**Background**

A ministry of education equips vocational colleges and public repair workshops that mend computer and control boards. Many boards are scrapped because nobody there can change a ball grid array (BGA) package. The ministry wants a bench-top infrared BGA rework station that removes a package and places a new one, with a camera to watch the solder melt and a hand soldering iron. It buys 200 a year by tender. The workshops do their own repairs.

**Goals**

- Take boards up to 300 x 300 mm, 0.8 to 3.2 mm thick, and packages up to 40 x 40 mm and 20 g.
- Preheat at least 200 x 110 mm of the board from below.
- Keep the top heat to the package and a 5 mm margin, for packages of 25 to 40 mm.
- Lift the package off when the solder melts, and cool the site afterwards.
- Show balls and pads in one picture, on the colleges' monitors (composite video, BNC).
- Place within 0.1 mm, with at least 4 mm of fine adjustment each way and a full turn of the package.
- Press on the board with no more than 3 N.
- Remove and replace a package at any site without unclamping the board.
- Clear neighbouring parts 15 mm high.

**Constraints**

- 220 V single phase; heaters and soldering iron together take at most 1,600 W.
- Everything, with cables and moving parts, stays within a bench area of 1,200 x 750 mm and under a shelf at 550 mm.
- At most 45 kg, so that two people can carry it.
- Protection class I. Overheating must cut the heat without help from the controller.
- Repairable with hexagon keys and catalogue parts.
- Tender price of at most 6,000 euros, which leaves about 3,500 euros to build one.

## Design

**Moving the board instead of the heads**

Two jobs need the same spot above the board: a heater more than 100 mm across, and a nozzle with optics. One option is a single column whose heads swing in turn. Its pivot would have to return the nozzle within 0.1 mm, next to a heater that has just been at 650 °C. I fix both heads and slide the board between them. The operator aligns after the slide, so the slide itself needs no accuracy. The price is that a placed package rides back to the heater held only by its flux.

The reflow base needs 165 mm on its side of the heater axis and the electronics box 110 mm on its side of the nozzle axis. With a 42 mm gap the axes stand 317 mm apart.

Everything but the keypads, the iron stand and the stop box stands on one aluminium plate, 620 x 490 x 10 mm: 3.04 dm³ x 2.7 = 8.2 kg. The same plate in steel weighs 23.8 kg and would take the station from 37 to about 53 kg, over the limit.

**Which axes earn a motor**

The price decides this. Only three axes are driven: the two lifts and the arm that brings the cooling fan. Transfer, alignment, optics and heat window are set by hand, since the operator is looking at the picture anyway.

Both lifts share one design with a 93 mm stroke. A head weighs an estimated 1.7 kg, or 17 N. A rack on a 0.3 N m gear motor gives 0.3 / 0.0112 x 0.8 = 21 N, which is too close, and holding would depend on gearbox friction. A Tr8 x 2 screw driven by a 0.035 N m motor gives 0.035 x 2π / 0.002 x 0.3 = 33 N, and 300 rpm gives 10 mm/s. The thread's lead angle is about 5°, against a friction angle of about 6° for greased bronze on steel. I plan no brake, but holding under vibration has to be tested. A size 12 profile rail takes the overhang: about 1 N m, against some 10 N m in catalogues. Motor, screw and rail ride with the head; nut and carriage stay on the arm.

The fan arm carries about 0.3 kg on a level size 9 rail. There the rack's 21 N is ample, and 30 rpm moves it through 104 mm in 3 s. It has to be in before the heater comes down, so limit switches watch both ends.

**Heat where it is wanted**

Two ceramic plates, 245 x 60 mm with their middles 66 mm apart, heat 245 x 126 mm from below. Four quartz tubes heat from above. With the iron that makes 2 x 400 + 4 x 180 + 60 = 1,580 W.

A set of fixed masks would confine the top heat, but they get lost and have to be changed hot. I use four stainless blades on a 60 mm opening. A lever ties each blade to its opposite, so one knob per direction sets 20 to 60 mm, always centred. A reflector, a bright shield with air on both sides, and a 5 mm bakelite plate are to keep the heat from the lift. The plate lies on the hood's roof, where no cut-out trips below 180 °C, but bakelite lasts only to about 120 °C. Unless the roof proves cooler, the plate must be glass-mica. A sprung tube on the heater's axis carries an 8 mm suction cup, which the operator pushes down once the solder melts.

**Seeing balls and pads together**

A 40 mm splitter cube sends the view of the pads straight to a zoom camera, and the view of the balls by way of a mirror. The detour adds 42 mm of path, but also 40 mm of glass, which shortens the apparent distance by about 14 mm. Balls 40 mm above the cube's middle therefore look as far away as pads 68 mm below it, and both are sharp. That is the case with the head right up and the nozzle fed 11 mm.

The optics must then get out of the way. They hang in a drawer with 105 mm of travel, pushed by a rod and held by a ball plunger. A switch lets the head descend only when the drawer is home.

The nozzle turns through a worm and a 36-tooth wheel, 10° per knob turn. A key would add angular play, so the spindle is a preloaded ball spline. It floats 3 mm on a light spring. At about 1.5 N it has lifted 1 mm and a switch stops the lift. At 10 mm/s the 1.4 mm left after the latest switching point allows 0.14 s.

**Holding and shifting the board**

The board's edges sit in grooves with silicone sponge strips, which yield as the board grows. Two clamp bars ride on sliders at the front and lie on a round rod at the rear. The frame travels 515 mm on an 836 mm rail.

That rail stands on two brackets near the nozzle, because accuracy matters there. At the heater's end the frame's outer carriage stands up to 423 mm beyond the nearest bracket, where 5 N bends the rail by roughly 0.4 to 0.5 mm. At the nozzle it stands at most 144 mm beyond, and the sag is about 0.03 mm.

Below it, two stacked plates give 5 mm each way at 0.5 mm per turn. A knob on the table's side would lie under the board, so a bell crank turns the second screw's push through 90° and both knobs face the operator.

**Making 200 a year**

At this number, moulds and press tools don't pay. Covers and pans are 1.5 mm steel, laser-cut and folded. Columns, the placement head's decks and most brackets are milled from 6061 plate. Arms, rail and clamp bars are sawn from 6063 profiles, and extrusion dies are the only tooling I accept. Keypad cases are printed in PA12. Motors, rails, screws, ball spline, heaters, pumps, cameras and supplies are bought. Both units use the same control board.

Each head has one signal cable with the vacuum hose beside it. The heater's mains cord takes its own holes on the other side, with a gland at each end. The board's plugs are keyed, so a lead fits only its own socket or one with the same pin-out.

Table, rail and frame go on the plate first, then the electronics box. The placement unit is built aside and bolted down from above with four M6 screws. The reflow unit comes next, on four rubber buffers screwed from below. Posts, rod, clamp bars and camera follow. For service, the placement unit comes off with four screws once its cables and hose are unplugged in the electronics box. For the reflow unit the clamp bars and the rod must come off first, since they lie over its deck. The covers are held by M3 screws.

**Check against the brief**

- Boards: met in size. The bars open to 301 mm, and the board enters each by 2.5 mm. Thickness is missed: with the usual 10% tolerance a 3.2 mm board can measure 3.52 mm, so the 3.4 mm grooves must become 3.6 mm high.
- Packages: met by calculation. At 0.05 MPa the 5 mm nozzle cup holds at most 1 N, against 0.2 N of weight, and the tray's pocket is 42 mm square.
- Preheating: met in area, 245 x 126 mm; the temperature is to be tested.
- Top heat within a 5 mm margin: missed by the window alone. The window sets from 20 to 60 mm, but its two pairs of blades stay about 24 and 30 mm above the board, so some heat spreads past its edge. At 45° it lands up to 30 mm outside, so a roll of aluminium tape comes with the station to shield the neighbours, which is to be tested.
- Lifting off and cooling: provided, to be tested.
- Common picture on BNC: provided, to be tested.
- Fine adjustment: met, 5 mm each way and a full turn. Placing within 0.1 mm: to be tested. The worm's 0.04 mm of tooth play is 0.13 mm at the corner of a 40 mm package, so this rests on the O-ring that brakes the wheel.
- 3 N: missed at the removal tube, to be tested at the nozzle. There I calculate about 2 N at the end of the float; if the switch fails, the force rises until the feed's O-ring brake slips, and that force must be measured. The removal tube passes on the hand's whole push: it needs a limiting spring in its cap, which the model doesn't have yet.
- Any site without unclamping: missed. The board has to be clamped with the site in line with the two heads, since the frame slides only sideways. Sites from about 2.5 to 200 mm off the left edge, and up to about 160 mm from the rear edge, then reach both; further back, the board would meet the placement column. For any other site the board is turned by a quarter or a half. I have to ask the ministry whether one clamping per site will do, since a frame that also slides in depth needs longer arms.
- Neighbouring parts: met. The lowered hood stays 20 mm over a 3.2 mm board, and the placement cover 28 mm.
- Power: missed at the elements' usual plus tolerance of 5%. The rated 1,580 W then become 1,520 x 1.05 + 60 = 1,656 W, so the heaters must be ordered for at most 1,540 W, tolerance included.
- Space: met as drawn, about 1,090 x 660 mm with cables, and 473 mm high. The stop box's leads have yet to be laid within the limit.
- Mass: 37 kg estimated, to be weighed.
- Overheating: met in the circuit. Cut-outs of 250 °C and 180 °C lie in the heaters' own mains lines. Whether they trip in time is to be tested, and so is class I.
- Repair: met for most screws. Nuts, circlips, terminals and the keypads' tapping screws need other tools. Catalogue parts: missed for the worm, the toothed wheels, the racks and the circuit boards. The ministry has to say whether a spanner, circlip pliers, a screwdriver and spares of these parts may come with the station.
- Price: not costed. Every piece has to be priced against the 3,500 euros before release. Hand-set axes, the shared lift and the lack of moulds serve it.

Some weak spots remain. Far to the right, one clamp bar leaves the rod's end and sags an estimated 1.3 mm under the largest board. Its lead-in chamfer is 1.2 mm high, so on a plain rod the bar would catch by 0.1 mm and jolt the new package. The rod's end therefore tapers from 8 to 4 mm over its last 10 mm, which makes the lead-in 1.2 + 2 = 3.2 mm. The return must still be tried, and the rod must not be set higher. A hand can be caught under the hot hood, and each unit has its own mains switch. A latching stop button at the front left therefore cuts both units' mains at once. It is bought in a box from which both mains leads come, and it breaks 16 A, against at most 7.5 + 1 = 8.5 A. When it is released, the controllers wait for a key. The model shows the box without its leads. The button stops the lift, but the lift holds itself, so the hand stays caught. That need is missed: a way to free the hand quickly with the mains cut has to be worked out. The model below doesn't have it yet, and it can't be released without it, the changes named above and the ministry's two answers.

design.py (build123d, millimetres) builds the pieces and their assembly, and ends with product, the parts list, where each made piece names the folder of its shop programs. Its other words: bodies: what moves as one, the first standing still; joins: how the copies of a body hold; joints: a tree, each at 0 in the pose drawn; loose: taken away before the rest moves; flexible: thin and springy; loops: pins that close a linkage; couples: gears, screws, belts and cables; followers: pushed along until they touch; springs: their two ends; cables: drawn only; order: each copy with the way it comes from, and how far; show: about six seconds of the product at work; beside: lies by the product; tube: a soft hose that may be pinched shut; prop: only held or worked on; yearly: how many are made in a year; spec: the ratings, loads, sizes and flows of such a product; lead: screwed in along its way; aside: pushed off its place meanwhile; drives: what moves each axis; tools: tool points with their payload. Part 1 of 8:

FILE: design.py
"""Infrared BGA rework station: reflow unit, placement unit, board frame and process camera on one baseplate."""

import math
from functools import cache
from typing import NamedTuple

from build123d import *


SHEET = 1.5  # all housings; the inside bend radius is the same
COVER_PLAY = 0.3  # each side, inside a folded and coated cover that slides over a rigid piece
PITCH = {2: 0.4, 2.5: 0.45, 3: 0.5, 4: 0.7, 5: 0.8, 6: 1, 8: 1.25}  # ISO metric coarse
CLEARANCE = {2.5: 2.9, 3: 3.4, 4: 4.5, 5: 5.5, 6: 6.6}  # ISO 273 medium
CAP_HEAD = {3: 5.5, 4: 7, 5: 8.5, 6: 10}  # ISO 4762
HEX_KEY = {3: 2.5, 4: 3, 5: 4, 6: 5}
CSK_HEAD = 2.24  # ISO 10642: head over thread
CLINCH = {3: (4.2, 6.3, 1.5), 4: (5.4, 7.9, 2)}  # self-clinching nuts: hole, body, height
STUD_D, WASHER_T = 3, 0.5  # self-clinching earth studs; ISO 7089 M3
GLAND_PITCH, MAINS_D, SIGNAL_D, HOSE_D = 1.5, 6.4, 4.6, 3  # M12 glands; a silicone cord of 3 x 0.75 mm2; a cable of 10 x 0.08 mm2; vacuum hose
PUMP_HOSE_D = 4.5  # silicone, bore 2.5: it grips the pump's 4 mm nipple and the valve's 3 mm one
CAP, CSK, BUTTON = "ISO4762", "ISO10642", "ISO7380"
CUT = Mode.SUBTRACT
SIDES = (-1, 1)


def point(axis, level, at):
    """The point at (u, v) on the plane square to an axis: u and v are the other two coordinates, in their order."""
    return Vector(*at[:"XYZ".index(axis)], level, *at[("XYZ".index(axis)):])


def direction(way):
    return point(way[1], int(way[0] + "1"), (0, 0))


def on(way, level, *points):
    """Places on the face that looks along way, each with its z pointing out of that face."""
    across = (0, 1, 0) if way[1] == "X" else (1, 0, 0)
    return [Location(Plane(point(way[1], level, at), across, direction(way))) for at in points]


def grid(us, vs):
    return [(u, v) for u in us for v in vs]


def both(size, middle=0):
    return (middle - size, middle + size)


class Screws(NamedTuple):
    """A set of like screws, driven into the face that looks along way at level, through grip; sink is their counterbore's depth.

    Set screws, the ball plunger, and the screws of rails, motors, pumps, fans and blades go in with medium threadlocker.
    """
    head: str
    size: float
    length: float
    way: str
    level: float
    grip: float
    points: list
    sink: float = 0

    def places(self, below=0):
        return [place * Pos(0, 0, -below) for place in on(self.way, self.level, *self.points)]

    def seats(self):
        return self.places(self.sink)

    def nuts(self, wall=SHEET):
        """The places behind the wall that these screws hold on to."""
        return [place * Rot(180, 0, 0) for place in self.places(self.grip + wall)]


# Baseplate and the two working axes
PLATE_W, PLATE_D, PLATE_T, PLATE_Z = 620, 490, 10, 36
UNDER_PLATE = PLATE_Z - PLATE_T
FEET = [(26, 24), (258, 24), (-260, 170), (-260, 440), (26, 440), (258, 440)]
HEATER_X, NOZZLE_X, AXIS_Y = -135, 182, 192
REFLOW, PLACER = Pos(HEATER_X, AXIS_Y, 0), Pos(NOZZLE_X, AXIS_Y, 0)  # each unit's x and y count from its working axis
PLATE = (0, 0, PLATE_Z)

# Miniature profile rails by size: width, height, hole pitch, counterbore, carriage height, width, length, holes along and across
GUIDES = {9: (9, 6.5, 20, 3.5, 10, 20, 29, 10, 15), 12: (12, 8, 25, 4.5, 13, 27, 34.7, 15, 20)}
CARRIAGE_DEEP = {9: 3, 12: 3.5}  # their tapped holes; the screws stop 0.5 short
GUIDE_H, CARRIAGE_L = GUIDES[9][4], GUIDES[9][6]
RAIL_H, RAIL_SINK = GUIDES[9][1], GUIDES[9][3]
ALONG, ACROSS = GUIDES[9][7] / 2, GUIDES[9][8] / 2

# Fine table, inside
TABLE = (170, 60, PLATE_Z)
TABLE_X = both(108, TABLE[0])
FINE_TRAVEL, FINE_PITCH, FINE_Z, FINE_X = 5, 0.5, 41, (103, 193)
TABLE_T = 5
LOWER_Z = PLATE_Z + GUIDE_H
UPPER_Z = LOWER_Z + TABLE_T + GUIDE_H
TABLE_TOP = UPPER_Z + TABLE_T
Y_RAILS_X, X_CARRIAGES = both(96, TABLE[0]), both(70, TABLE[0])
FINE_TIP_Y, CRANK_ARM, CRANK_PIN_D = 22, 20, 6
CRANK = (FINE_X[1] + CRANK_ARM, FINE_TIP_Y + 4, PLATE_Z)
CRANK_PIN = (CRANK[0], CRANK[1] + CRANK_ARM)
X_RAIL_Y = 76
BLOCK_W, BLOCK_D, BLOCK_H, BLOCK_HOLES, SPRING_SEAT = 24, 12, 9, 8, 4
Y_LUG_Y, Y_ABUTMENT_Y = FINE_TIP_Y + BLOCK_D / 2, FINE_TIP_Y + BLOCK_D / 2 + 34
X_SPRING_Y, X_LUG_X, X_ABUTMENT_X = 44, 136, 170
TABLE_SPRING_L = 34 - BLOCK_D + 2 * SPRING_SEAT
BRACKETS_X, BRACKET_W = (78, 266), 26
PADS, PAD_D, PAD_T = grid(both(77, TABLE[0] + 2), [3]), 10, 3
Y_RAIL_SCREWS = Screws(CAP, 3, 8, "+Z", PLATE_Z + RAIL_H, RAIL_H, grid(Y_RAILS_X, both(20, TABLE[1])), RAIL_SINK)
X_RAIL_SCREWS = Screws(CAP, 3, 6, "+Z", LOWER_Z + TABLE_T + RAIL_H, RAIL_H, grid((80, 140, 200, 260), [X_RAIL_Y]), RAIL_SINK)
LOWER_SCREWS = Screws(CAP, 3, 5, "+Z", LOWER_Z + TABLE_T, TABLE_T, [p for x in Y_RAILS_X for p in grid(both(ACROSS, x), both(ALONG, TABLE[1]))], 2.5)
UPPER_SCREWS = Screws(CAP, 3, 5, "+Z", TABLE_TOP, TABLE_T, [p for x in X_CARRIAGES for p in grid(both(ALONG, x), both(ACROSS, X_RAIL_Y))], 2.5)
Y_LUG_SCREWS = Screws(CSK, 3, 12, "+Z", LOWER_Z + TABLE_T, TABLE_T, grid(both(BLOCK_HOLES, FINE_X[0]), [Y_LUG_Y]))
Y_ABUTMENT_SCREWS = Screws(CAP, 3, 18, "-Z", UNDER_PLATE, PLATE_T, grid(both(BLOCK_HOLES, FINE_X[0]), [Y_ABUTMENT_Y]))
X_LUG_SCREWS = Screws(CSK, 3, 12, "+Z", TABLE_TOP, TABLE_T, grid([X_LUG_X], both(BLOCK_HOLES, X_SPRING_Y)))
X_ABUTMENT_SCREWS = Screws(CSK, 3, 12, "-Z", LOWER_Z, TABLE_T, grid([X_ABUTMENT_X], both(BLOCK_HOLES, X_SPRING_Y)))
TABLE_BAR_SCREWS = Screws(CSK, 4, 16, "-Z", UNDER_PLATE, PLATE_T, grid((74, 148, 240), [5.5]))
KNOB_BLOCK_SCREWS = Screws(CAP, 4, 20, "-Y", -20, 12, [p for x in FINE_X for p in grid(both(10, x), [46])])
BRACKET_SCREWS = Screws(CSK, 4, 12, "-Z", UPPER_Z, TABLE_T, grid(BRACKETS_X, (4, 24)))

# Front rail and board frame
RAIL = (32, -57, 124)
RAIL_L, RAIL_W, RAIL_WALL, RAIL_TOP = 836, 30, 3, 142
RAIL_FLOOR = RAIL[2] + RAIL_WALL
RAIL_BREAK = 0.4  # on its long edges
FRAME_GUIDE_L, FRAME_CARRIAGES, FRAME_TRAVEL = 800, (-220, 20), (-125, 390)
FRAME_BAR_X, FRAME_BAR_Z, DOVETAIL_Z = (-295, 143), RAIL_FLOOR + GUIDE_H, (143, 147)
SLIDER_L, SLIDER_TOP, SLIDER_OUT, SLIDER_KNOB = 85, 160, (2, 70), (46, RAIL[1] - 3)
BOARD_EDGES = (-208, 21)  # the clamp bars' inner edges
BAR_W, BAR_Y, BAR_Z, BAR_T, BOARD_Z = 32, (-75, 348), 154, 8, 156.4
BOARD_BITE, GROOVE_H, STRIP, STRIP_SQUEEZE, STRIP_Y = 2.5, 3.4, 3, 0.3, (-20, 340)  # for boards of 0.8 to 3.2; the strips grip the board and yield as it grows
GROOVE_X = BAR_W / 2 - BOARD_BITE - STRIP + STRIP_SQUEEZE
LOCKS_AT, STOP_GROOVE_Y, STOP_GROOVE_Z = grid((-50, 130), [139]), RAIL[1] + 2, DOVETAIL_Z[1] - 2.5  # one of the two locks always meets the frame bar
ROD_X, ROD_Y, ROD_Z, ROD_D, POSTS_X = (-492, 405), 338, 150, 8, (58, 300)
ROD_TIP_D, ROD_TIP_L = 4, 10  # the taper at its right end
POST_D, POST_TOP, POST_HEAD_Z = 12, 140, 104
RAIL_SCREWS = Screws(CSK, 3, 10, "+Z", RAIL_FLOOR, RAIL_WALL, grid(BRACKETS_X, both(6, RAIL[1])))
RAIL_CLIP_SCREWS = Screws(BUTTON, 3, 5, "-Y", RAIL[1] - RAIL_W / 2 - SHEET, SHEET, grid(BRACKETS_X, [RAIL[2] - 3.5]))
FRAME_GUIDE_SCREWS = Screws(CAP, 3, 6, "+Z", RAIL_FLOOR + RAIL_H, RAIL_H, grid([RAIL[0] + x for x in (-390, -310, -230, -150, -70, 10, 90, 170, 250, 310, 390)], [RAIL[1]]), RAIL_SINK)
FRAME_STOPS = Screws(CAP, 3, 3, "+Z", RAIL_FLOOR, 0, [(FRAME_CARRIAGES[0] + FRAME_TRAVEL[0] - (CARRIAGE_L + CAP_HEAD[3]) / 2, RAIL[1] - 7.5), (FRAME_CARRIAGES[1] + FRAME_TRAVEL[1] + (CARRIAGE_L + CAP_HEAD[3]) / 2, RAIL[1] - 7.5)])
RAIL_END_SCREWS = Screws(BUTTON, 4, 6, "-Z", RAIL[2], RAIL_WALL, grid(both(RAIL_L / 2 - 9, RAIL[0]), [RAIL[1] - 7]))  # their nuts keep a loosened carriage on its rail
FRAME_BAR_SCREWS = Screws(CAP, 3, 8, "+Z", DOVETAIL_Z[1], 10, [p for x in FRAME_CARRIAGES for p in grid(both(ALONG, x), both(ACROSS, RAIL[1]))], 4.5)
BAR_SCREWS = Screws(CSK, 4, 12, "+Z", BAR_Z + BAR_T, BAR_T, grid([0], (-66, -42)))  # x from the bar's middle
PACKAGE_X, PACKAGE_Z = 41, BOARD_Z + 1.6  # a package waits level with the top of a usual board
TRAY_SCREWS = Screws(CSK, 3, 8, "-Z", BAR_Z - 3, 3, grid([0], (170, 230)))
POST_SCREWS = Screws(CAP, 6, 20, "-Z", UNDER_PLATE, PLATE_T, grid(POSTS_X, [ROD_Y]))
RAIL_SLIDER, CLAMP_BAR = (0, RAIL[1], BAR_Z), (0, 0, BAR_Z)
BARS_X, BOARD_GAP = [edge + side * BAR_W / 2 for side, edge in zip(SIDES, BOARD_EDGES)], BOARD_EDGES[1] - BOARD_EDGES[0]

# Fan box
FAN_BOX = (152, 179, PLATE_Z)
BOX_X, BOX_Y, BOX_TOP = both(80, FAN_BOX[0]), both(75, FAN_BOX[1]), 110
BOX_FLOOR = PLATE_Z + SHEET
BIG_FAN, BIG_FAN_T, BOX_SWITCH = (137, 189), 25, (209, 95)
BOX_SUPPLY, BOX_BOARD, BOX_PUMP, BOX_VALVE, BOX_INLET = (122.5, 138), (132, 208), (208, 178), (178, 150), (207, 62)
BOX_GROMMETS, BOX_SOCKETS, VIDEO_SOCKET = grid((111, 133), [66]), grid((155, 177), [66]), (89, 66)
BOARD_HOLES, PUMP_HOLES, VALVE_HOLES = (45, 27), 30, 18
SUPPLY_SIZE, DRIVER_SIZE = (91, 60, 33), (78, 51, 34)
SUPPLY_HOLES = 27.5  # its maker lets a screw enter 2 mm only
SIDE_VENTS_Y, SIDE_VENTS_Z, FLOOR_VENTS = range(124, 237, 8), both(13, 57), (40, 22)  # the fan draws air through the left wall, the rear wall and the floor
BIG_FAN_SCREWS = Screws(BUTTON, 4, 35, "+Z", BOX_TOP + 1.6, 1.6 + SHEET + BIG_FAN_T, grid(both(52.5, BIG_FAN[0]), both(52.5, BIG_FAN[1])))
BOX_SCREWS = [Screws(BUTTON, 3, 5, way, x, SHEET, grid((156, 220), [76])) for way, x in zip(("-X", "+X"), BOX_X)]
BOX_SUPPLY_SCREWS = Screws(BUTTON, 3, 4, "-Z", PLATE_Z - WASHER_T, WASHER_T + SHEET, grid(both(SUPPLY_HOLES, BOX_SUPPLY[0]), [BOX_SUPPLY[1]]))
BOX_BOARD_SCREWS = Screws(BUTTON, 3, 6, "+Z", BOX_FLOOR + 9.6, 1.6, grid(both(BOARD_HOLES[0], BOX_BOARD[0]), both(BOARD_HOLES[1], BOX_BOARD[1])))
BOX_PUMP_SCREWS = Screws(BUTTON, 3, 10, "+Z", BOX_FLOOR + 3, 3 + SHEET, grid([BOX_PUMP[0]], both(PUMP_HOLES + 5, BOX_PUMP[1])))
BOX_VALVE_SCREWS = Screws(BUTTON, 3, 8, "+Z", BOX_FLOOR + SHEET, 2 * SHEET, grid([BOX_VALVE[0]], both(VALVE_HOLES, BOX_VALVE[1])))
BOX_EARTH_SCREW = Screws(BUTTON, 3, 8, "+Z", BOX_FLOOR + 1, 1 + SHEET, [(190, 116)])
COVER_EARTH = on("+X", BOX_X[0] + SHEET, (118, 99))[0] * Rot(0, 0, -90)

# The control board's plugs
PLUGS = {"supply": (-44, 0), "video": (45, 0),
         "lift": (-35, -27), "arm": (-27, -27), "pump": (-19, -27), "fans": (-7, -27), "heaters": (6, -27), "lamps": (19, -27), "camera": (31, -27),
         "limits": (-32, 27), "display": (-13, 27), "keypad": (2, 27), "sensor": (12, 27), "serial": (22, 27), "thermocouples": (33, 27)}
LIGHT_PLUG, KEY_PLUG = (26, 0), (0, 27)
CONTROL_BOARD, LIGHT_BOARD, KEY_BOARD = (100, 64), (60, 50), (38, 70)

# Lift, the same in both heads; from the foot of the lift plate's back
LIFT_Y, LIFT_TRAVEL, LEAD, OVERRUN = 58, 93, 2, 1
SENSING, SWITCH_H, SWITCH_STEP = 14, 7.4, 5.4  # a limit switch: from its screw to its coil, to the top face, which sees steel within 2.5, and to its screw's seat
FLAG_GAP, FLAG_L = 1, 24  # the steel flags pass over that face
LIFT_W, LIFT_T, LIFT_H = 77, 6, 132
FOOT_PLAY, WHEEL_CLEAR = 0.5, 0.5  # each side of the lift foot, to the head cover; over it, to the motor's wheel
MODULE, TEETH, MESH_ANGLE = 0.8, 28, 192
SCREW_AT = (19.5, -14.5)
MOTOR_AT = (SCREW_AT[0] + MODULE * TEETH * math.cos(math.radians(MESH_ANGLE)), SCREW_AT[1] + MODULE * TEETH * math.sin(math.radians(MESH_ANGLE)))
WHEEL_Z, MOTOR_Z, NUT_Z, CARRIAGE_Z, MOTOR_HOLES = 6.5, 19.5, (19, 29), 17.5, 8.5
NOSE_Y, NOSE_FLANGE, LEAD_IN = (GUIDES[12][4], GUIDES[12][4] + 14), 2, 0.8
LIFT_GUIDE = Location(Plane((0, 0, 0), (0, 0, 1), (0, 1, 0)))
SCREW_TURN, MOTOR_TURN = Rot(0, 0, MESH_ANGLE + 90), Rot(0, 0, MESH_ANGLE + 90 + 180 / TEETH)
SCREW_WHEEL = Pos(*SCREW_AT, WHEEL_Z) * SCREW_TURN
MOTOR_WHEEL = Pos(*MOTOR_AT, WHEEL_Z + WHEEL_CLEAR) * MOTOR_TURN
SHAFT_FLAT, BEARING_SEAT = 1.5, 4.006  # on a 4 mm shaft: a set screw's flat, and a seat ground to m5
WHEEL_SET_SCREW = on("+X", SHAFT_FLAT + 4, (0, 6.5))[0]
HEAD_WIRES = (-22, -27)
LIFT_RAIL_SCREWS = Screws(CAP, 3, 8, "+Y", 8, 8, grid([0], (40, 65, 90, 115)), 4.5)
LIFT_FOOT_SCREWS = Screws(CSK, 3, 12, "+Y", 0, LIFT_T, grid(both(32), [3.5]))
LIFT_TOP_SCREWS = Screws(CSK, 3, 12, "+Y", 0, LIFT_T, grid(both(9.5, SCREW_AT[0]), [LIFT_H - 3.5]))
MOTOR_PLATE_SCREWS = Screws(CSK, 3, 12, "+Y", 0, LIFT_T, grid((-27, -19), [MOTOR_Z]))
MOTOR_SCREWS = Screws(CSK, 3, 6, "-Z", -3, 3, grid(both(MOTOR_HOLES), [0]))  # from the motor's face
LIMIT_X = 33
LIMIT_SCREWS = Screws(BUTTON, 3, 10, "-Y", -LIFT_T - SWITCH_STEP, SWITCH_STEP, grid([LIMIT_X], (NUT_Z[0] + SENSING, NUT_Z[1] + LIFT_TRAVEL - SENSING)))
CARRIAGE_SCREWS = Screws(CAP, 3, 10, "+Y", NOSE_Y[1], NOSE_Y[1] - NOSE_Y[0], grid(both(GUIDES[12][8] / 2), both(GUIDES[12][7] / 2, CARRIAGE_Z)), 7)
NUT_SCREWS = Screws(CAP, 3, 20, "+Y", NOSE_Y[1], NOSE_Y[1] - NOSE_Y[0], grid((17.5, 23.5), [24]))
HEAD_SCREWS = Screws(CAP, 3, 12, "+Z", 6, 6, grid(both(32), [-24]))
COVER_SCREWS = [Screws(BUTTON, 3, 5, way, side * (LIFT_W / 2 + SHEET), SHEET, grid([-3], (46, 88, 127))) for way, side in (("-X", -1), ("+X", 1))]
ARM_FRONT = LIFT_Y + NOSE_Y[0] + NOSE_FLANGE
NOSE_SCREWS_Y = ARM_FRONT + 6

# Reflow base
PAN = (0, 0, 54)
PAN_X, PAN_Y, DECK_Z, CONSOLE_Z = 165, (-160, 303), 122, 185
FLOOR_Z = PAN[2] + SHEET
DECK, LID = (0, 0, DECK_Z), (0, 270, CONSOLE_Z)
PANEL_FOOT, PANEL_LEAN, PANEL_L = (0, 212, DECK_Z + SHEET), 22, 64
PANEL = Pos(*PANEL_FOOT) * Rot(90 - PANEL_LEAN, 0, 0)
LCD_AT, READOUT_AT, PAN_SWITCH = (-110, 38), (108, 42), (116, 72)
TRAY_Z, CERAMICS_Y = FLOOR_Z + 35, both(33)
SUPPLY_AT, BOARD_AT, RELAYS_AT, PUMP_AT, VALVE_AT, DRIVER_AT, BLOWER_Y = (-101.5, 185), (0, 180), grid([110], (160, 212)), (105, 268), (95, 292), (-105, 248), 100
INLET_AT, SOCKETS_AT, SERIAL_AT, K_SOCKET_AT = (-135, 120), [(-90, 120), (80, 120)], (135, 150), (135, 120)
PAN_FEET, BUFFER_D, BUFFER_H = grid(both(137), [-145]) + grid(both(152), [282]), 25, 20
BUFFER_SEAT = PLATE_Z + BUFFER_H - PAN[2]
PAN_FOOT_SCREWS = Screws(CAP, 6, 14, "-Z", UNDER_PLATE, PLATE_T - BUFFER_SEAT, PAN_FEET)
DECK_SCREWS = Screws(BUTTON, 3, 5, "+Z", DECK_Z, SHEET, grid(both(155), (-115, 35, 180)))
LID_SCREWS = Screws(BUTTON, 3, 5, "+Z", CONSOLE_Z, SHEET, grid(both(155), (250, 290)))
PANEL_SCREWS = Screws(BUTTON, 3, 5, "+Z", PANEL_FOOT[2], SHEET, grid((-135, 0, 135), [200]))
GRID_SCREWS = Screws(BUTTON, 3, 6, "+Z", DECK_Z + 2.5, 2.5, grid(both(131), (-116, 0, 116)))
HEATER_TRAY_SCREWS = Screws(BUTTON, 3, 6, "+Z", TRAY_Z + 1, 1, grid(both(128), both(50)))
SUPPLY_SCREWS = Screws(BUTTON, 3, 4, "-Z", PAN[2] - WASHER_T, WASHER_T + SHEET, [(x, at[1]) for at in (SUPPLY_AT, DRIVER_AT) for x in both(SUPPLY_HOLES, at[0])])
BOARD_SCREWS = Screws(BUTTON, 3, 5, "+Z", FLOOR_Z + 9.6, 1.6, grid(both(BOARD_HOLES[0], BOARD_AT[0]), both(BOARD_HOLES[1], BOARD_AT[1])))
STANDOFF_SCREWS = Screws(BUTTON, 3, 5, "-Z", PAN[2], SHEET, BOARD_SCREWS.points + HEATER_TRAY_SCREWS.points)
RELAY_SCREWS = Screws(BUTTON, 4, 8, "+Z", FLOOR_Z + 3, 3, [(x, at[1]) for at in RELAYS_AT for x in both(23.8, at[0])])  # the floor is their heat sink: bare, with paste
PUMP_SCREWS = Screws(BUTTON, 3, 6, "+Z", FLOOR_Z + 3, 3, grid(both(PUMP_HOLES + 5, PUMP_AT[0]), [PUMP_AT[1]]))
VALVE_SCREWS = Screws(BUTTON, 3, 5, "+Z", FLOOR_Z + SHEET, SHEET, grid(both(VALVE_HOLES, VALVE_AT[0]), [VALVE_AT[1]]))
BLOWER_SCREWS = Screws(BUTTON, 3, 5, "+Z", FLOOR_Z + 2, 2, grid((-106, 130), [BLOWER_Y]))
TRAY_CUTOUT, CUTOUT_HOLES = (60, 0), 12
TRAY_CUTOUT_SCREWS = Screws(BUTTON, 3, 4, "-Z", TRAY_Z - 1, 1, grid(both(CUTOUT_HOLES, TRAY_CUTOUT[0]), [TRAY_CUTOUT[1]]))
PAN_NUT_SCREWS = (DECK_SCREWS, LID_SCREWS, PUMP_SCREWS, VALVE_SCREWS, BLOWER_SCREWS)
PAN_EARTH, DECK_EARTH = on("+Z", FLOOR_Z, (-140, 140))[0], on("-Z", DECK_Z - SHEET, (-130, 160))[0]
TRAY_EARTH = on("-Z", TRAY_Z, (-112, 54))[0] * Rot(0, 0, -90)

# Reflow column, arm and fan housing
COLUMN = (0, 270, FLOOR_Z)
COLUMN_Y, COLUMN_T, ARM_W, ARM_WALL, ARM_Z = both(30, COLUMN[1]), 6, 80, 5, (313, 373)
ARM, TIE, HOUSING = (0, ARM_FRONT, ARM_Z[0]), (0, COLUMN[1], 288), (0, 70, 213)
HOUSING_FLOOR, SENSOR_WIRES, LID_GROMMETS = HOUSING[2] + 6, (-27, 142), grid((-26, -8, 12), [262])  # for the fan arm's cable, the head's signal cable and hose, and the heater's cord
SIGNAL_WAY, MAINS_WAY = grid(both(12), [COLUMN[1]])  # through the column tie
ARM_OUTLETS = [(22, 222), (-22, 105)]
LID_EARTH = on("-Z", CONSOLE_Z - SHEET, (-100, 270))[0]
COLUMN_HOLES_Y = both(19, COLUMN[1])
OUTSIDE = (("-X", -1), ("+X", 1))
ARM_SCREWS = [Screws(CAP, 5, 12, way, side * (ARM_W / 2 + COLUMN_T), COLUMN_T, grid(COLUMN_HOLES_Y, (363, 323))) for way, side in OUTSIDE]
TIE_SCREWS = [s._replace(length=16, points=grid(COLUMN_HOLES_Y, [300])) for s in ARM_SCREWS]
COLUMN_FOOT_SCREWS = [s._replace(length=16, points=grid(COLUMN_HOLES_Y, (66, 88))) for s in ARM_SCREWS]
CLEAT, CLEAT_W, CLEAT_H = (0, 288, CONSOLE_Z - SHEET), 14, 12
CLEATS_X = both(ARM_W / 2 + COLUMN_T + CLEAT_W / 2)
CLEAT_SCREWS = [Screws(CAP, 5, 20, way, x + side * CLEAT_W / 2, CLEAT_W, [(CLEAT[1] - 7, CLEAT[2] - CLEAT_H / 2)]) for (way, side), x in zip(OUTSIDE, CLEATS_X)]
LID_CLEAT_SCREWS = Screws(BUTTON, 4, 8, "+Z", CONSOLE_Z, SHEET, grid(CLEATS_X, [CLEAT[1] + 7]))
COLUMN_BASE_SCREWS = Screws(CAP, 6, 12, "-Z", PAN[2], SHEET, grid(both(16), both(20, COLUMN[1])))
COLUMN_COVER_SCREWS = Screws(BUTTON, 3, 6, "+Y", COLUMN_Y[1] + SHEET, SHEET, grid(both(43), (200, 343)))
NOSE_SCREWS = [Screws(CSK, 4, 12, "+Z", ARM_Z[1], ARM_WALL, grid(both(29), [NOSE_SCREWS_Y])), *[Screws(CSK, 4, 12, way, side * ARM_W / 2, ARM_WALL, [(NOSE_SCREWS_Y, ARM_Z[0] + 12)]) for way, side in OUTSIDE]]
HOUSING_SCREWS = Screws(CAP, 4, 12, "-Z", TIE[2] - 3, 3, grid(both(18), both(21, COLUMN[1])))
HOUSING_FLOOR_SCREWS = [Screws(CSK, 3, 10, way, side * ARM_W / 2, 3, grid((120, 225), [HOUSING[2] + 3])) for way, side in OUTSIDE]

# Fan arm, its drive
FAN_ARM = (0, 2, HOUSING_FLOOR + GUIDE_H)
FAN_ARM_W, FAN_ARM_Y, FAN_ARM_TOP, FAN_TRAVEL, SPINE_T = 72, (-34, 68), 259, 104, 5
SLIDE_RAIL_Y, SLIDE_RAIL_L, SLIDE_CARRIAGE_Y = 146, 140, 95
FLAG_X, SMALL_FAN_T = -15, 15
RACK = (30, 186, FAN_ARM[2] + SHEET)
RACK_H, RACK_W, RACK_Y = 8, 6, (42, 194)
FAN_MOTOR = (19, RACK[1], RACK[2] + RACK_H - MODULE + MODULE * TEETH / 2)
ARM_MOTOR = Pos(*FAN_MOTOR) * Rot(0, -90, 0) * Rot(0, 0, 90)
LASERS, LASER_TILT = grid(both(21), [61]), 36  # each turns about its screw; the beams meet on the package, under the heater
LASER_AIMS = [Pos(x, y, RACK[2]) * Rot(0, 0, -math.degrees(math.atan(x / y))) for x, y in LASERS]
SENSOR, SENSOR_TILT = (0, 104, 199.5), 21  # it sees the package under the lowered hood
FAN_RAIL_SCREWS = Screws(CAP, 3, 8, "+Z", HOUSING_FLOOR + RAIL_H, RAIL_H, grid([0], [SLIDE_RAIL_Y + y for y in (-20, 20, 60)]), RAIL_SINK)
FAN_ARM_SCREWS = Screws(CAP, 3, 6, "+Z", RACK[2] + SPINE_T, SPINE_T + SHEET, grid(both(ACROSS), both(ALONG, SLIDE_CARRIAGE_Y)), 3)
SPINE_SCREWS = Screws(BUTTON, 3, 6, "-Z", FAN_ARM[2], SHEET, grid([0], (42, 62)))
RACK_REST_SCREW = Screws(CSK, 3, 10, "-Z", HOUSING[2], 6, [RACK[:2]])
FAN_STOPS = Screws(CAP, 3, 5, "+Z", HOUSING_FLOOR, 0, grid([-7.5], both(FAN_TRAVEL / 2 + (CARRIAGE_L + CAP_HEAD[3]) / 2, SLIDE_CARRIAGE_Y + FAN_TRAVEL / 2)))
FAN_LIMIT_SCREWS = Screws(BUTTON, 3, 10, "+Z", HOUSING_FLOOR + SWITCH_STEP, SWITCH_STEP, grid([FLAG_X], both(FAN_TRAVEL / 2 + FLAG_L / 2 - SENSING - OVERRUN, SLIDE_CARRIAGE_Y + FAN_TRAVEL / 2)))
SMALL_FAN_SCREWS = Screws(BUTTON, 3, 20, "-Z", FAN_ARM[2], SHEET + SMALL_FAN_T, grid(both(25), both(25, FAN_ARM[1])))
RACK_SCREWS = Screws(BUTTON, 3, 6, "-Z", FAN_ARM[2], SHEET, grid([RACK[0]], (48, 62)))
LASER_SCREWS = Screws(BUTTON, 3, 6, "-Z", FAN_ARM[2], SHEET, LASERS)
FAN_BRACKET_SCREWS = Screws(CSK, 3, 12, "-Z", HOUSING[2], 6, grid([FAN_MOTOR[0]], both(8, FAN_MOTOR[1])))
SENSOR_BRACKET_SCREWS = Screws(BUTTON, 3, 6, "-Z", HOUSING[2] - SHEET, SHEET, grid([22], (100, 118)))
SENSOR_SCREWS = Screws(BUTTON, 3, 6, "+X", 10 + SHEET, SHEET, grid(both(5, SENSOR[1]), [SENSOR[2]]))

# Reflow head
HOOD = (0, 0, 273)
HEAD_Z, BREAK_T = 333, 5
HOOD_X, HOOD_Y, HOOD_CREASE, HOOD_TOP, HOOD_LEAN = 58, (-54, 47), 308, HEAD_Z - BREAK_T, 12
ROOF_Z = HOOD_TOP - SHEET
REFLOW_LIFT = Pos(0, LIFT_Y, HEAD_Z)
HEAD, HEAD_CREASE, HEAD_TOP, HEAD_LEAN, HEAD_GLAND, HEAD_GROMMET = (0, 18, HEAD_Z), 412, 467, 14, (35, 437), (43, 437)
HOOD_WIRES = (HEAD_WIRES[0], LIFT_Y + HEAD_WIRES[1])
TUBE_BLOCK, TUBE_BLOCK_TOP, TUBE_BLOCK_X, TUBE_BLOCK_FOOT = (0, 0, HEAD_Z), 401, 16, -9
TUBE_D, TUBE_Z, TUBE_TRAVEL, BUSH_L = 3, (271, 440), 31, 6  # the cup's lip stands 7 over the fan tray's walls
COLLAR_H, COLLAR_HALF, POCKET_Y = 8, 3, -3.2
COLLAR_Z, COLLAR_BACK = TUBE_BLOCK_TOP - BUSH_L - 2 - COLLAR_H, POCKET_Y + SWITCH_H + FLAG_GAP + 2
TUBE_SWITCH_SCREW = Screws(BUTTON, 3, 10, "+Y", POCKET_Y + SWITCH_STEP, SWITCH_STEP, [(7.6, COLLAR_Z - 3.5 - SENSING)])  # 3.5 mm of push starts the pump, which runs until a key stops it
KNOB_Z, SIDE_KNOB_Y, BLADE_TRAVEL = 291, -22, 10
SHIELD_POST_L, SHIELD_T, SHIELD_GAP, SHUTTER_POST_L = 15, 1, 4, 45
SHIELD = (0, 0, ROOF_Z - SHIELD_POST_L)
REFLECTOR = (0, 0, SHIELD[2] - SHIELD_T - SHIELD_GAP)
EMITTER_Z, EMITTERS_X, EMITTER_BLOCKS = 298, (-23, -8, 8, 23), grid(both(32), both(34))
SHUTTER_T = 5
SHUTTER = (0, 0, ROOF_Z - SHUTTER_POST_L - SHUTTER_T)
SHUTTER_POSTS = [(-51, -30), (-51, 22), (51, 6)]
LEVER_X, LEVER_ARM, LEVER_PIN, LEVER_POCKET, BLADE_GUIDES = -37, 38, 2.5, 1.7, (-17, 27)
LOWER_BLADES = Pos(*SHUTTER) * Rot(0, 180, 0)
UPPER_BLADES = Pos(0, 0, SHUTTER[2] + SHUTTER_T) * Rot(0, 0, 90)
HOOD_SCREWS = Screws(BUTTON, 3, 6, "+Z", HOOD_TOP, SHEET, SHUTTER_POSTS + grid(both(32), [-34]))
TUBE_BLOCK_SCREWS = Screws(BUTTON, 3, 12, "-Z", ROOF_Z, SHEET + BREAK_T, grid(both(11), [6]))
HOOD_HANGER_SCREWS = HEAD_SCREWS._replace(length=18, grip=HEAD_SCREWS.grip + BREAK_T + SHEET)
EMITTER_SCREWS = Screws(CAP, 3, 30, "-Z", REFLECTOR[2] - SHEET - 16, 16 + SHEET, EMITTER_BLOCKS)
HOOD_CUTOUT = (0, -24)  # under the roof, behind the shield: it opens if the hood itself gets too hot
CUTOUT_STUDS = on("-Z", ROOF_Z, *grid(both(CUTOUT_HOLES, HOOD_CUTOUT[0]), [HOOD_CUTOUT[1]]))
HEAD_EARTH, HOOD_EARTH = on("+Z", SHIELD[2], (14, 16))[0] * Rot(0, 0, 180), on("-Z", ROOF_Z, (-40, 10))[0]
HEAD_COVER_EARTH = on("+X", -LIFT_W / 2, (30, 392))[0] * Rot(0, 0, -90)
HEAD_SLANT = math.degrees(math.atan(HEAD_LEAN / (HEAD_TOP - HEAD_CREASE)))
CORD_CLIP = Pos(10, HEAD[1], HEAD_CREASE) * Rot(-90 - HEAD_SLANT, 0, 0) * Pos(0, -17, SHEET)  # inside the cover's slope, it holds the heater's cord out of the nut bracket's way
CORD_CLIP_W, CORD_CLIP_T, CORD_EYE = 10, 1.5, (-10, 4)
SHUTTER_SCREWS = Screws(CSK, 3, 10, "-Z", SHUTTER[2], SHUTTER_T, SHUTTER_POSTS)

# Placement column and arm
PILLAR = (0, 218, PLATE_Z)
PILLAR_Y, BEAM_W, BEAM_WALL, BEAM_Z = both(54, PILLAR[1]), 70, 6, (272, 372)
BEAM = (0, ARM_FRONT, BEAM_Z[0])
PILLAR_X = BEAM_W / 2 + COLUMN_T
PILLAR_FOOT_Y, PILLAR_FOOT_W, PILLAR_FOOT_H, BEAM_CLIP, CLIP_Z = (188, 296), 24, 33, (28, 235), 5.5
PILLAR_FRONT, PILLAR_BACK = (0, PILLAR_Y[0], PLATE_Z), (0, PILLAR_Y[1], BEAM_Z[0])
BEAM_SCREWS = [Screws(CAP, 5, 12, way, side * PILLAR_X, COLUMN_T, [(185, 361), (262, 361), (262, 321), (185, 283)]) for way, side in OUTSIDE]
PILLAR_FOOT_SCREWS = [Screws(CAP, 6, 20, way, side * BEAM_W / 2, COLUMN_T, grid((222, 262), [54])) for way, side in (("+X", -1), ("-X", 1))]
PILLAR_BASE_SCREWS = Screws(CAP, 6, 35, "+Z", PLATE_Z + PILLAR_FOOT_H, PILLAR_FOOT_H, grid(both(PILLAR_X + PILLAR_FOOT_W / 2), both(42, sum(PILLAR_FOOT_Y) / 2)), 6.5)
PILLAR_FRONT_SCREWS = Screws(BUTTON, 3, 6, "-Y", PILLAR_Y[0] - SHEET, SHEET, grid(both(38), (76, 121, 166)))
PILLAR_BACK_SCREWS = Screws(BUTTON, 3, 6, "+Y", PILLAR_Y[1] + SHEET, SHEET, grid(both(38), (298, 342)))
CLIP_SCREW = Screws(BUTTON, 4, 6, "+Z", BEAM_Z[1] + 2, 2, [(BEAM_CLIP[0], BEAM_CLIP[1] - 10)])
BEAM_NOSE_SCREWS = [Screws(CSK, 4, 12, way, z, BEAM_WALL, grid(both(24), [NOSE_SCREWS_Y])) for way, z in zip(("-Z", "+Z"), BEAM_Z)]

# Placement head, its inside
PLACER_LIFT_Z, PLACER_RISE = 290, 23  # the head stands this far under the top of its stroke
PLACER_LIFT, PLACER_NOSE = Pos(0, LIFT_Y, PLACER_LIFT_Z), Pos(0, LIFT_Y, PLACER_LIFT_Z + PLACER_RISE)
COVER = (0, -24, 258)  # at the end of the stroke its edge is 26 over the clamp bars and 30 over the board
COVER_X, COVER_BACK, COVER_CREASE, COVER_TOP, COVER_LEAN, LAMP_AT = 56, 20, 388, 450, 24, (-41, 372)
CHEEK_T = 5
CHEEK_X = COVER_X - SHEET - COVER_PLAY - CHEEK_T
SPINDLE_HEAD = (0, 0, PLACER_LIFT_Z)
DECKS_Z = {"lower": (274, 284), "main": (282, PLACER_LIFT_Z), "wheel": (347, 359)}
QUILL_D, QUILL_Z, FEED_TRAVEL, GUIDE_TOP, RUNNING_FIT = 14, 271, 30, 296, 0.03
LUG_Z = GUIDE_TOP + FEED_TRAVEL
QUILL_TOP, FLANGE_T, CONTACT_GAP = LUG_Z + 4, 1.5, 1.5
SHELF_Z = QUILL_TOP - CONTACT_GAP - SWITCH_H
FEED_MODULE, FEED_TEETH = 0.5, 24
WORM_D, WORM_L, WORM_TEETH, WORM_BACKLASH = 12, 10, 36, 0.04  # one start, of the same module
WORM_LEAD, WORM_HELIX = math.pi * FEED_MODULE, math.degrees(math.atan(FEED_MODULE / WORM_D))
FEED_SHAFT, WORM_SHAFT = (QUILL_D / 2 - FEED_MODULE + FEED_MODULE * FEED_TEETH / 2, 292), (-(WORM_D + FEED_MODULE * WORM_TEETH) / 2, 342)
QUILL_GAPS = [FEED_SHAFT[1] - QUILL_Z + k * math.pi * FEED_MODULE for k in range(-2, 22)]
FRICTION_GAP = 1.2  # squeezes an O-ring of 1.5 by a fifth
CROSS_PIN_Z, HUB_D, HUB_END = 11.5, 10.6, 14.5  # along a knob shaft, from its middle
SPINDLE_D, SPINDLE_Z, HOLDER_Z, NOZZLE_Z, FLOAT, FLOAT_SPRING_L = 6, (266, 401), 262, 256, 3, 13
SPLINE_NUT_D, SPLINE_NUT_L, WHEEL_HUB_D, WHEEL_SET_Z = 12, 21, 16, 364.5  # the nut of a size 6 ball spline
WHEEL_FACE = (-2.5, DECKS_Z["wheel"][0] - WORM_SHAFT[1])  # from the worm's axis
WHEEL_CLIP_Z = DECKS_Z["wheel"][1] + FRICTION_GAP
DECK_POINTS = {"lower": grid((-6, 14), [279]), "main": grid((26, 39), [286]), "wheel": grid((-4, 10), [353])}
CHEEK_SCREWS = [Screws(CSK, 3, 12, way, side * (CHEEK_X + CHEEK_T), CHEEK_T, [p for ps in DECK_POINTS.values() for p in ps]) for way, side in OUTSIDE]
HEAD_COVER_SCREWS = [Screws(BUTTON, 3, 6, way, side * COVER_X, SHEET + COVER_PLAY, grid([14], (268, 325, 378, 442))) for way, side in OUTSIDE]
CONTACT_SCREW = Screws(BUTTON, 3, 10, "+Z", SHELF_Z + SWITCH_STEP, SWITCH_STEP, [(-13.5 - SENSING, 0)])

# Optics drawer, its inside
OPTICS = (0, 0, 226)
OPTICS_W, OPTICS_Z, OPTICS_Y, OPTICS_WALL, OPTICS_TRAVEL, CUBE = 66, both(24.5, OPTICS[2]), (-32, 150), 3, 105, 40
HANGER, HANGER_T = (0, SLIDE_CARRIAGE_Y, OPTICS_Z[1]), BEAM_Z[0] - GUIDE_H - OPTICS_Z[1]
MIRROR_W, MIRROR_T, MIRROR_GAP = 36, 2, 1  # with the head right up and the nozzle fed 11 mm, balls and pads lie equally far from the camera
FRONT_T, MIRROR_Y = 4, -CUBE / 2 - MIRROR_GAP
MIRROR_PLATE_Y = (MIRROR_Y - MIRROR_T - 4, MIRROR_Y - MIRROR_T)
BAFFLE_Y, ZOOM_Y, PUSH_ROD = 43, 92, (-4, OPTICS[2])
DETENT = (18, HANGER[1], BEAM_Z[0] - 0.6)
LIGHT_HOLES, LIGHT_WIRES = grid(both(26), both(19)), (23, 56)
OPTICS_RAIL_SCREWS = Screws(CAP, 3, 6, "-Z", BEAM_Z[0] - RAIL_H, RAIL_H, FAN_RAIL_SCREWS.points, RAIL_SINK)
OPTICS_STOPS = Screws(CAP, 3, 4, "-Z", BEAM_Z[0], 0, grid([-7.5], both(OPTICS_TRAVEL / 2 + (CARRIAGE_L + CAP_HEAD[3]) / 2, SLIDE_CARRIAGE_Y + OPTICS_TRAVEL / 2)))
OPTICS_LIMIT_SCREW = Screws(BUTTON, 3, 10, "-Z", BEAM_Z[0] - SWITCH_STEP, SWITCH_STEP, [(FLAG_X, SLIDE_CARRIAGE_Y + OPTICS_TRAVEL + FLAG_L / 2 - SENSING - OVERRUN)])  # the head may go down only with the drawer right in
HANGER_SCREWS = Screws(CAP, 3, 10, "-Z", HANGER[2], HANGER_T, grid(both(ACROSS), both(ALONG, HANGER[1])), 4)
DRAWER_SCREWS = Screws(CAP, 3, 10, "-Z", HANGER[2] - OPTICS_WALL, OPTICS_WALL, grid(both(25), both(9, HANGER[1])))
OPTICS_CAP_T, OPTICS_CAP_END = 1, -14
OPTICS_CAP_X = OPTICS_W / 2 + COVER_PLAY + OPTICS_CAP_T
CRADLE_SCREWS = [Screws(BUTTON, 3, 8, way, side * OPTICS_W / 2, OPTICS_WALL, grid([-19], both(16, OPTICS[2]))) for way, side in OUTSIDE]
OPTICS_CAP_SCREWS = [s._replace(level=side * OPTICS_CAP_X, grip=OPTICS_CAP_T) for s, side in zip(CRADLE_SCREWS, SIDES)]  # the same screws, through the cap
BAFFLE_SCREWS = Screws(BUTTON, 3, 8, "+X", OPTICS_W / 2, OPTICS_WALL, grid([BAFFLE_Y], [OPTICS[2] + z for z in (-15, 0, 15)]))
ZOOM_SCREWS = Screws(CSK, 3, 6, "-Z", OPTICS_Z[0], OPTICS_WALL, grid([0], both(20, ZOOM_Y)))
LIGHT_SCREWS = [Screws(BUTTON, 3, 5, way, z + side * (1.6 + WASHER_T), 1.6 + WASHER_T, LIGHT_HOLES) for way, side, z in zip(("-Z", "+Z"), SIDES, OPTICS_Z)]
CUBE_POINTS = [(-10, OPTICS[2] - 10), (-10, OPTICS[2] + 10), (12, OPTICS[2])]
TRIM_POINTS = [*grid(both(13), [OPTICS[2] - 8]), (0, OPTICS[2] + 15)]  # they tilt the mirror, and so lay the balls' image over the pads on which they land
MIRROR_SCREW = Screws(CSK, 3, 8, "-Y", OPTICS_Y[0], MIRROR_PLATE_Y[0] - OPTICS_Y[0], [(0, OPTICS[2])])  # draws the mirror plate against them

# Process camera; its own x looks through the lens, from the tilt pin
CAMERA_POST, CAMERA_POST_TOP, CAMERA_TILT, PAN_STOP_Z, PAN_KNOB_Z = (-380, 137, PLATE_Z + 10), 200, 13, -19, -15.5
CAMERA_PIVOT = (*CAMERA_POST[:2], 209)
CAMERA = Pos(*CAMERA_PIVOT) * Rot(0, CAMERA_TILT, 0)
CASE_X, CASE_W, CASE_H, CASE_Z = (-38, 82), 58, 60, 41
CASE_PORTS = grid(both(CASE_W / 2 - 5), both(CASE_H / 2 - 5, CASE_Z))
CAMERA_ARM_SCREWS = Screws(CAP, 5, 20, "-Z", UNDER_PLATE, PLATE_T, grid((-298, -272), [CAMERA_POST[1]]))
CAMERA_POST_SCREW = Screws(CAP, 6, 20, "-Z", PLATE_Z, 10, [CAMERA_POST[:2]])
CASE_SCREWS = [Screws(CSK, 3, 10, way, x + side * 3, 3, CASE_PORTS) for (way, side), x in zip(OUTSIDE, CASE_X)]
CAMERA_LUG_SCREWS = Screws(CSK, 3, 10, "-Z", CASE_Z - CASE_H / 2 - 3, 3 + 3, grid((16, 42), [-3]))

# Keypads, iron stand, stop button and the board under repair
KEYPADS = [Pos(-412, 72, 0) * Rot(0, 0, 11), Pos(365, 88, 0) * Rot(0, 0, 16)]
KEYPAD_W, KEYPAD_L, KEYPAD_H, KEY_BOARD_Z, KEYPAD_CORD_Z = 58, 90, 18.5, 9, 12.5
KEYS = grid(both(11), (-28, -12, 4, 20))
KEYPAD_POSTS = grid(both(24), both(40))
KEY_BOARD_HOLES = grid([0], both(22, -4))
STAND = Pos(486, 250, 0) * Rot(0, 0, 28)
STOP, STOP_W, STOP_H, STOP_WALL = Pos(-456, -44, 0), 72, 60, 3  # left of the frame's travel, so that nothing covers the button
IRON = STAND * Pos(0, 22, 52) * Rot(0, 0, 22) * Rot(55, 0, 0)
WORK = (0, 0, BOARD_Z)
CAPACITORS = [*grid(range(-66, -5, 11), [215]), *grid((-40, -28, -16), [170]), (-20, 36), (-9, 36), (-150, 18)]


def about(origin):
    """The workplane of a piece whose features are dimensioned from its unit's axes, with the piece's own origin at origin."""
    return Plane(origin=-Vector(origin))


def prism(axis, corners, start, end, mode=Mode.ADD):
    """Extrudes an outline of corners (u, v) or (u, v, radius) along an axis."""
    plane = {"X": Plane.YZ, "Y": Plane.XZ, "Z": Plane.XY}[axis]
    with BuildPart() as feature:
        with BuildSketch(plane.offset(-start if axis == "Y" else start)) as outline:
            Polygon(*[corner[:2] for corner in corners], align=None)
            for u, v, radius in (corner for corner in corners if len(corner) > 2 and corner[2]):
                fillet(outline.vertices().sort_by_distance((u, v, 0))[0], radius)
        extrude(amount=abs(end - start), dir=point(axis, 1 if end > start else -1, (0, 0)))
    add(feature.part, mode=mode)


def block(xs, ys, zs, mode=Mode.ADD, radius=0, along="Z"):
    """Extrudes a rectangle between two x, two y and two z; radius rounds the edges that run along one axis."""
    spans = {"X": xs, "Y": ys, "Z": zs}
    length = spans.pop(along)
    (u0, u1), (v0, v1) = map(sorted, spans.values())
    prism(along, [(u0, v0, radius), (u1, v0, radius), (u1, v1, radius), (u0, v1, radius)], *length, mode)


def rod(axis, at, diameter, span, mode=Mode.ADD):
    with Locations(*on("+" + axis, sum(span) / 2, at)):
        Cylinder(diameter / 2, abs(span[1] - span[0]), mode=mode)


def turned(profile, mode=Mode.ADD):
    """Revolves a half section of (diameter, z) about z."""
    with BuildPart() as feature:
        with BuildSketch(Plane.XZ):
            Polygon(*[(d / 2, z) for d, z in profile], align=None)
        revolve(axis=Axis.Z)
    add(feature.part, mode=mode)


def sleeve(bore, diameter, zs, chamfer=0.3):
    """A ring or, with no bore, a pin, with both outer edges chamfered."""
    z0, z1 = zs
    turned([(bore, z0), (diameter - 2 * chamfer, z0), (diameter, z0 + chamfer), (diameter, z1 - chamfer), (diameter - 2 * chamfer, z1), (bore, z1)])


def folded(axis, path, span, thickness=SHEET):
    """A strip of sheet folded along a path, the metal on the path's left, the inside radius one thickness."""
    points = [Vector(*p) for p in path]
    runs = [(b - a).normalized() for a, b in zip(points, points[1:])]
    near, far = [], []
    for at, before, after in zip(points, runs[:1] + runs, runs + runs[-1:]):
        turn = round(before.cross(after).Z, 6)
        mitre = Vector(-before.Y - after.Y, before.X + after.X) * (thickness / (1 + before.dot(after)))
        near.append((at.X, at.Y, turn and thickness * (2 if turn > 0 else 1)))
        far.append((at.X + mitre.X, at.Y + mitre.Y, turn and thickness * (1 if turn > 0 else 2)))
    prism(axis, near + far[::-1], *span)


def slots(places, length, width, depth, turn=0):
    """Round-ended slots, sunk from the face of each place."""
    with BuildPart() as cutter:
        with BuildSketch():
            SlotOverall(length, width, rotation=turn)
        extrude(amount=-depth)
    with Locations(*places):
        add(cutter.part, mode=CUT)

def holes(places, diameter, depth, blind=False, thread=0, ream=False, counterbore=None, countersink=0):
    """Holes from the face of each place. thread is the pitch; a blind thread's tap drill goes three pitches deeper."""
    section = [(0, 0), (diameter, 0)]
    if counterbore:
        section = [(0, 0), (counterbore[0], 0), (counterbore[0], -counterbore[1]), (diameter, -counterbore[1])]
    if countersink:
        section = [(0, 0), (countersink, 0), (diameter, (diameter - countersink) / 2)]
    section.append((diameter, -depth))
    if blind and thread:
        section += [(diameter - thread, -depth), (diameter - thread, -depth - 3 * thread)]
    with BuildPart() as cutter:
        turned(section + [(0, section[-1][1])])
    with Locations(*places):
        add(cutter.part, mode=CUT)


def clear(*sets, frame=Location()):
    """The clearance holes of these screws, with their counterbores or countersinks."""
    for s in sets:
        holes([frame * p for p in s.places()], CLEARANCE[s.size], s.grip, counterbore=s.sink and (CAP_HEAD[s.size] + 0.5, s.sink), countersink=(s.head == CSK) * (CSK_HEAD * s.size + 0.1))


def tap(*sets, through=0, frame=Location()):
    """The threads of these screws: through a wall that thick, or blind and one and a half pitches past the tip."""
    for s in sets:
        depth = through or math.ceil(2 * (s.length + s.sink - s.grip + 1.5 * PITCH[s.size])) / 2
        holes([frame * p for p in s.places(s.grip)], s.size, depth, blind=not through, thread=PITCH[s.size])


def clinch(*sets, wall=SHEET):
    """The holes of the self-clinching nuts that these screws go into."""
    for s in sets:
        holes(s.places(s.grip), CLINCH[s.size][0], wall)


def spur_teeth(module, teeth, zs, backlash=0.06, helix=0):
    """A wheel with 20 degree involute teeth, the first on +x at z = 0."""
    pitch_r, base_r = module * teeth / 2, module * teeth / 2 * math.cos(math.radians(20))
    root_r, tip_r = pitch_r - 1.25 * module, pitch_r + module

    def involute(r):
        angle = math.acos(min(base_r / r, 1))
        return math.tan(angle) - angle

    def flank(r, tooth, side):
        angle = 2 * math.pi * tooth / teeth + side * ((math.pi * module / 2 - backlash) / (2 * pitch_r) + involute(pitch_r) - involute(r))
        return (r * math.cos(angle), r * math.sin(angle))

    with BuildPart() as wheel:
        for z in zs if helix else zs[:1]:
            with BuildSketch(Plane.XY.offset(z).rotated((0, 0, math.degrees(z * math.tan(math.radians(helix)) / pitch_r)))):
                with BuildLine():
                    for k in range(teeth):
                        ThreePointArc(*[flank(r, k, -1) for r in (root_r, pitch_r, tip_r)])
                        Line(flank(tip_r, k, -1), flank(tip_r, k, 1))
                        ThreePointArc(*[flank(r, k, 1) for r in (tip_r, pitch_r, root_r)])
                        Line(flank(root_r, k, 1), flank(root_r, k + 1, -1))
                make_face()
        if helix:
            loft(ruled=True)
        else:
            extrude(amount=zs[1] - zs[0])
    add(wheel.part)


def rack_gaps(module, gaps, tip, span, upright=False, backlash=0.06):
    """Cuts tooth gaps across x: at these y into the face at z = tip or, upright, at these z into the face at y = tip."""
    top, root = [math.pi * module / 4 + backlash / 2 + h * module * math.tan(math.radians(20)) for h in (1, -1.25)]
    for at in gaps:
        corners = [(at - top, tip), (at - root, tip - 2.25 * module), (at + root, tip - 2.25 * module), (at + top, tip)]
        prism("X", [corner[::-1] if upright else corner for corner in corners], *span, CUT)


def rail_section(width, height, play=0):
    """A profile rail's section, with a ball groove in each side."""
    half = [(width / 2 + play, 0), (width / 2 + play, 0.45 * height), (0.41 * width + play, 0.63 * height), (width / 2 + play, 0.8 * height), (width / 2 + play, height + play)]
    return half + [(-y, z) for y, z in half[::-1]]


def threads(places, size, depth, pitch=0, male=False):
    """The entries for the threads of a bought part that begin at these places."""
    return [{"male": male, "d": size, "pitch": pitch or PITCH[size], "from": list(p.position), "to": list((p * Pos(0, 0, -depth)).position)} for p in places]


# Baseplate and fine table

def make_baseplate():
    with BuildPart(about(PLATE)) as piece:
        block(both(PLATE_W / 2), (0, PLATE_D), (UNDER_PLATE, PLATE_Z), radius=2)
        holes(on("+Z", PLATE_Z, *FEET), 8, PLATE_T, thread=PITCH[8])
        holes(on("+Z", PLATE_Z, CRANK[:2]), 5, PLATE_T, thread=PITCH[5])
        holes([p * Pos(0, 0, -9.6 - SHEET) for p in BOX_BOARD_SCREWS.places()], 3, PLATE_T, thread=PITCH[3])
        holes(on("+Z", PLATE_Z, *BOX_SUPPLY_SCREWS.points), 9, PLATE_T)
        block(*map(both, FLOOR_VENTS, BOX_BOARD), (UNDER_PLATE, PLATE_Z), CUT, radius=6)
        for x, y in PAN_FEET:  # these seats locate the reflow unit
            rod("Z", (HEATER_X + x, AXIS_Y + y), BUFFER_D + 0.5, (PLATE_Z - BUFFER_SEAT, PLATE_Z), CUT)
        clear(PAN_FOOT_SCREWS, frame=REFLOW)
        tap(Y_RAIL_SCREWS, BOX_PUMP_SCREWS, BOX_VALVE_SCREWS, BOX_EARTH_SCREW, through=PLATE_T)
        clear(Y_ABUTMENT_SCREWS, TABLE_BAR_SCREWS, POST_SCREWS, CAMERA_ARM_SCREWS)
        tap(PILLAR_BASE_SCREWS, through=PLATE_T, frame=PLACER)
    return piece.part


def make_table_bar():
    """Carries both knob blocks, and the two pads on which the upper table's front edge glides."""
    with BuildPart(about(TABLE)) as piece:
        block(TABLE_X, (-8, 10), (PLATE_Z, UPPER_Z - 1))
        holes(on("+Z", UPPER_Z - 1, *PADS), PAD_D - 0.04, PAD_T - 1, blind=True)
        holes(on("-Y", -8, *grid(FINE_X, [FINE_Z])), 7, 18)
        tap(TABLE_BAR_SCREWS, KNOB_BLOCK_SCREWS)
    return piece.part


def make_knob_block():
    """The nut of a fine screw."""
    with BuildPart() as piece:
        block(both(16), (-12, 0), both(11), radius=3, along="Y")
        holes(on("-Y", -12, (0, 0)), 6, 12, thread=FINE_PITCH)
        clear(KNOB_BLOCK_SCREWS._replace(level=-12, points=KNOB_BLOCK_SCREWS.points[:2]), frame=Pos(-FINE_X[0], 0, -FINE_Z))
    return piece.part
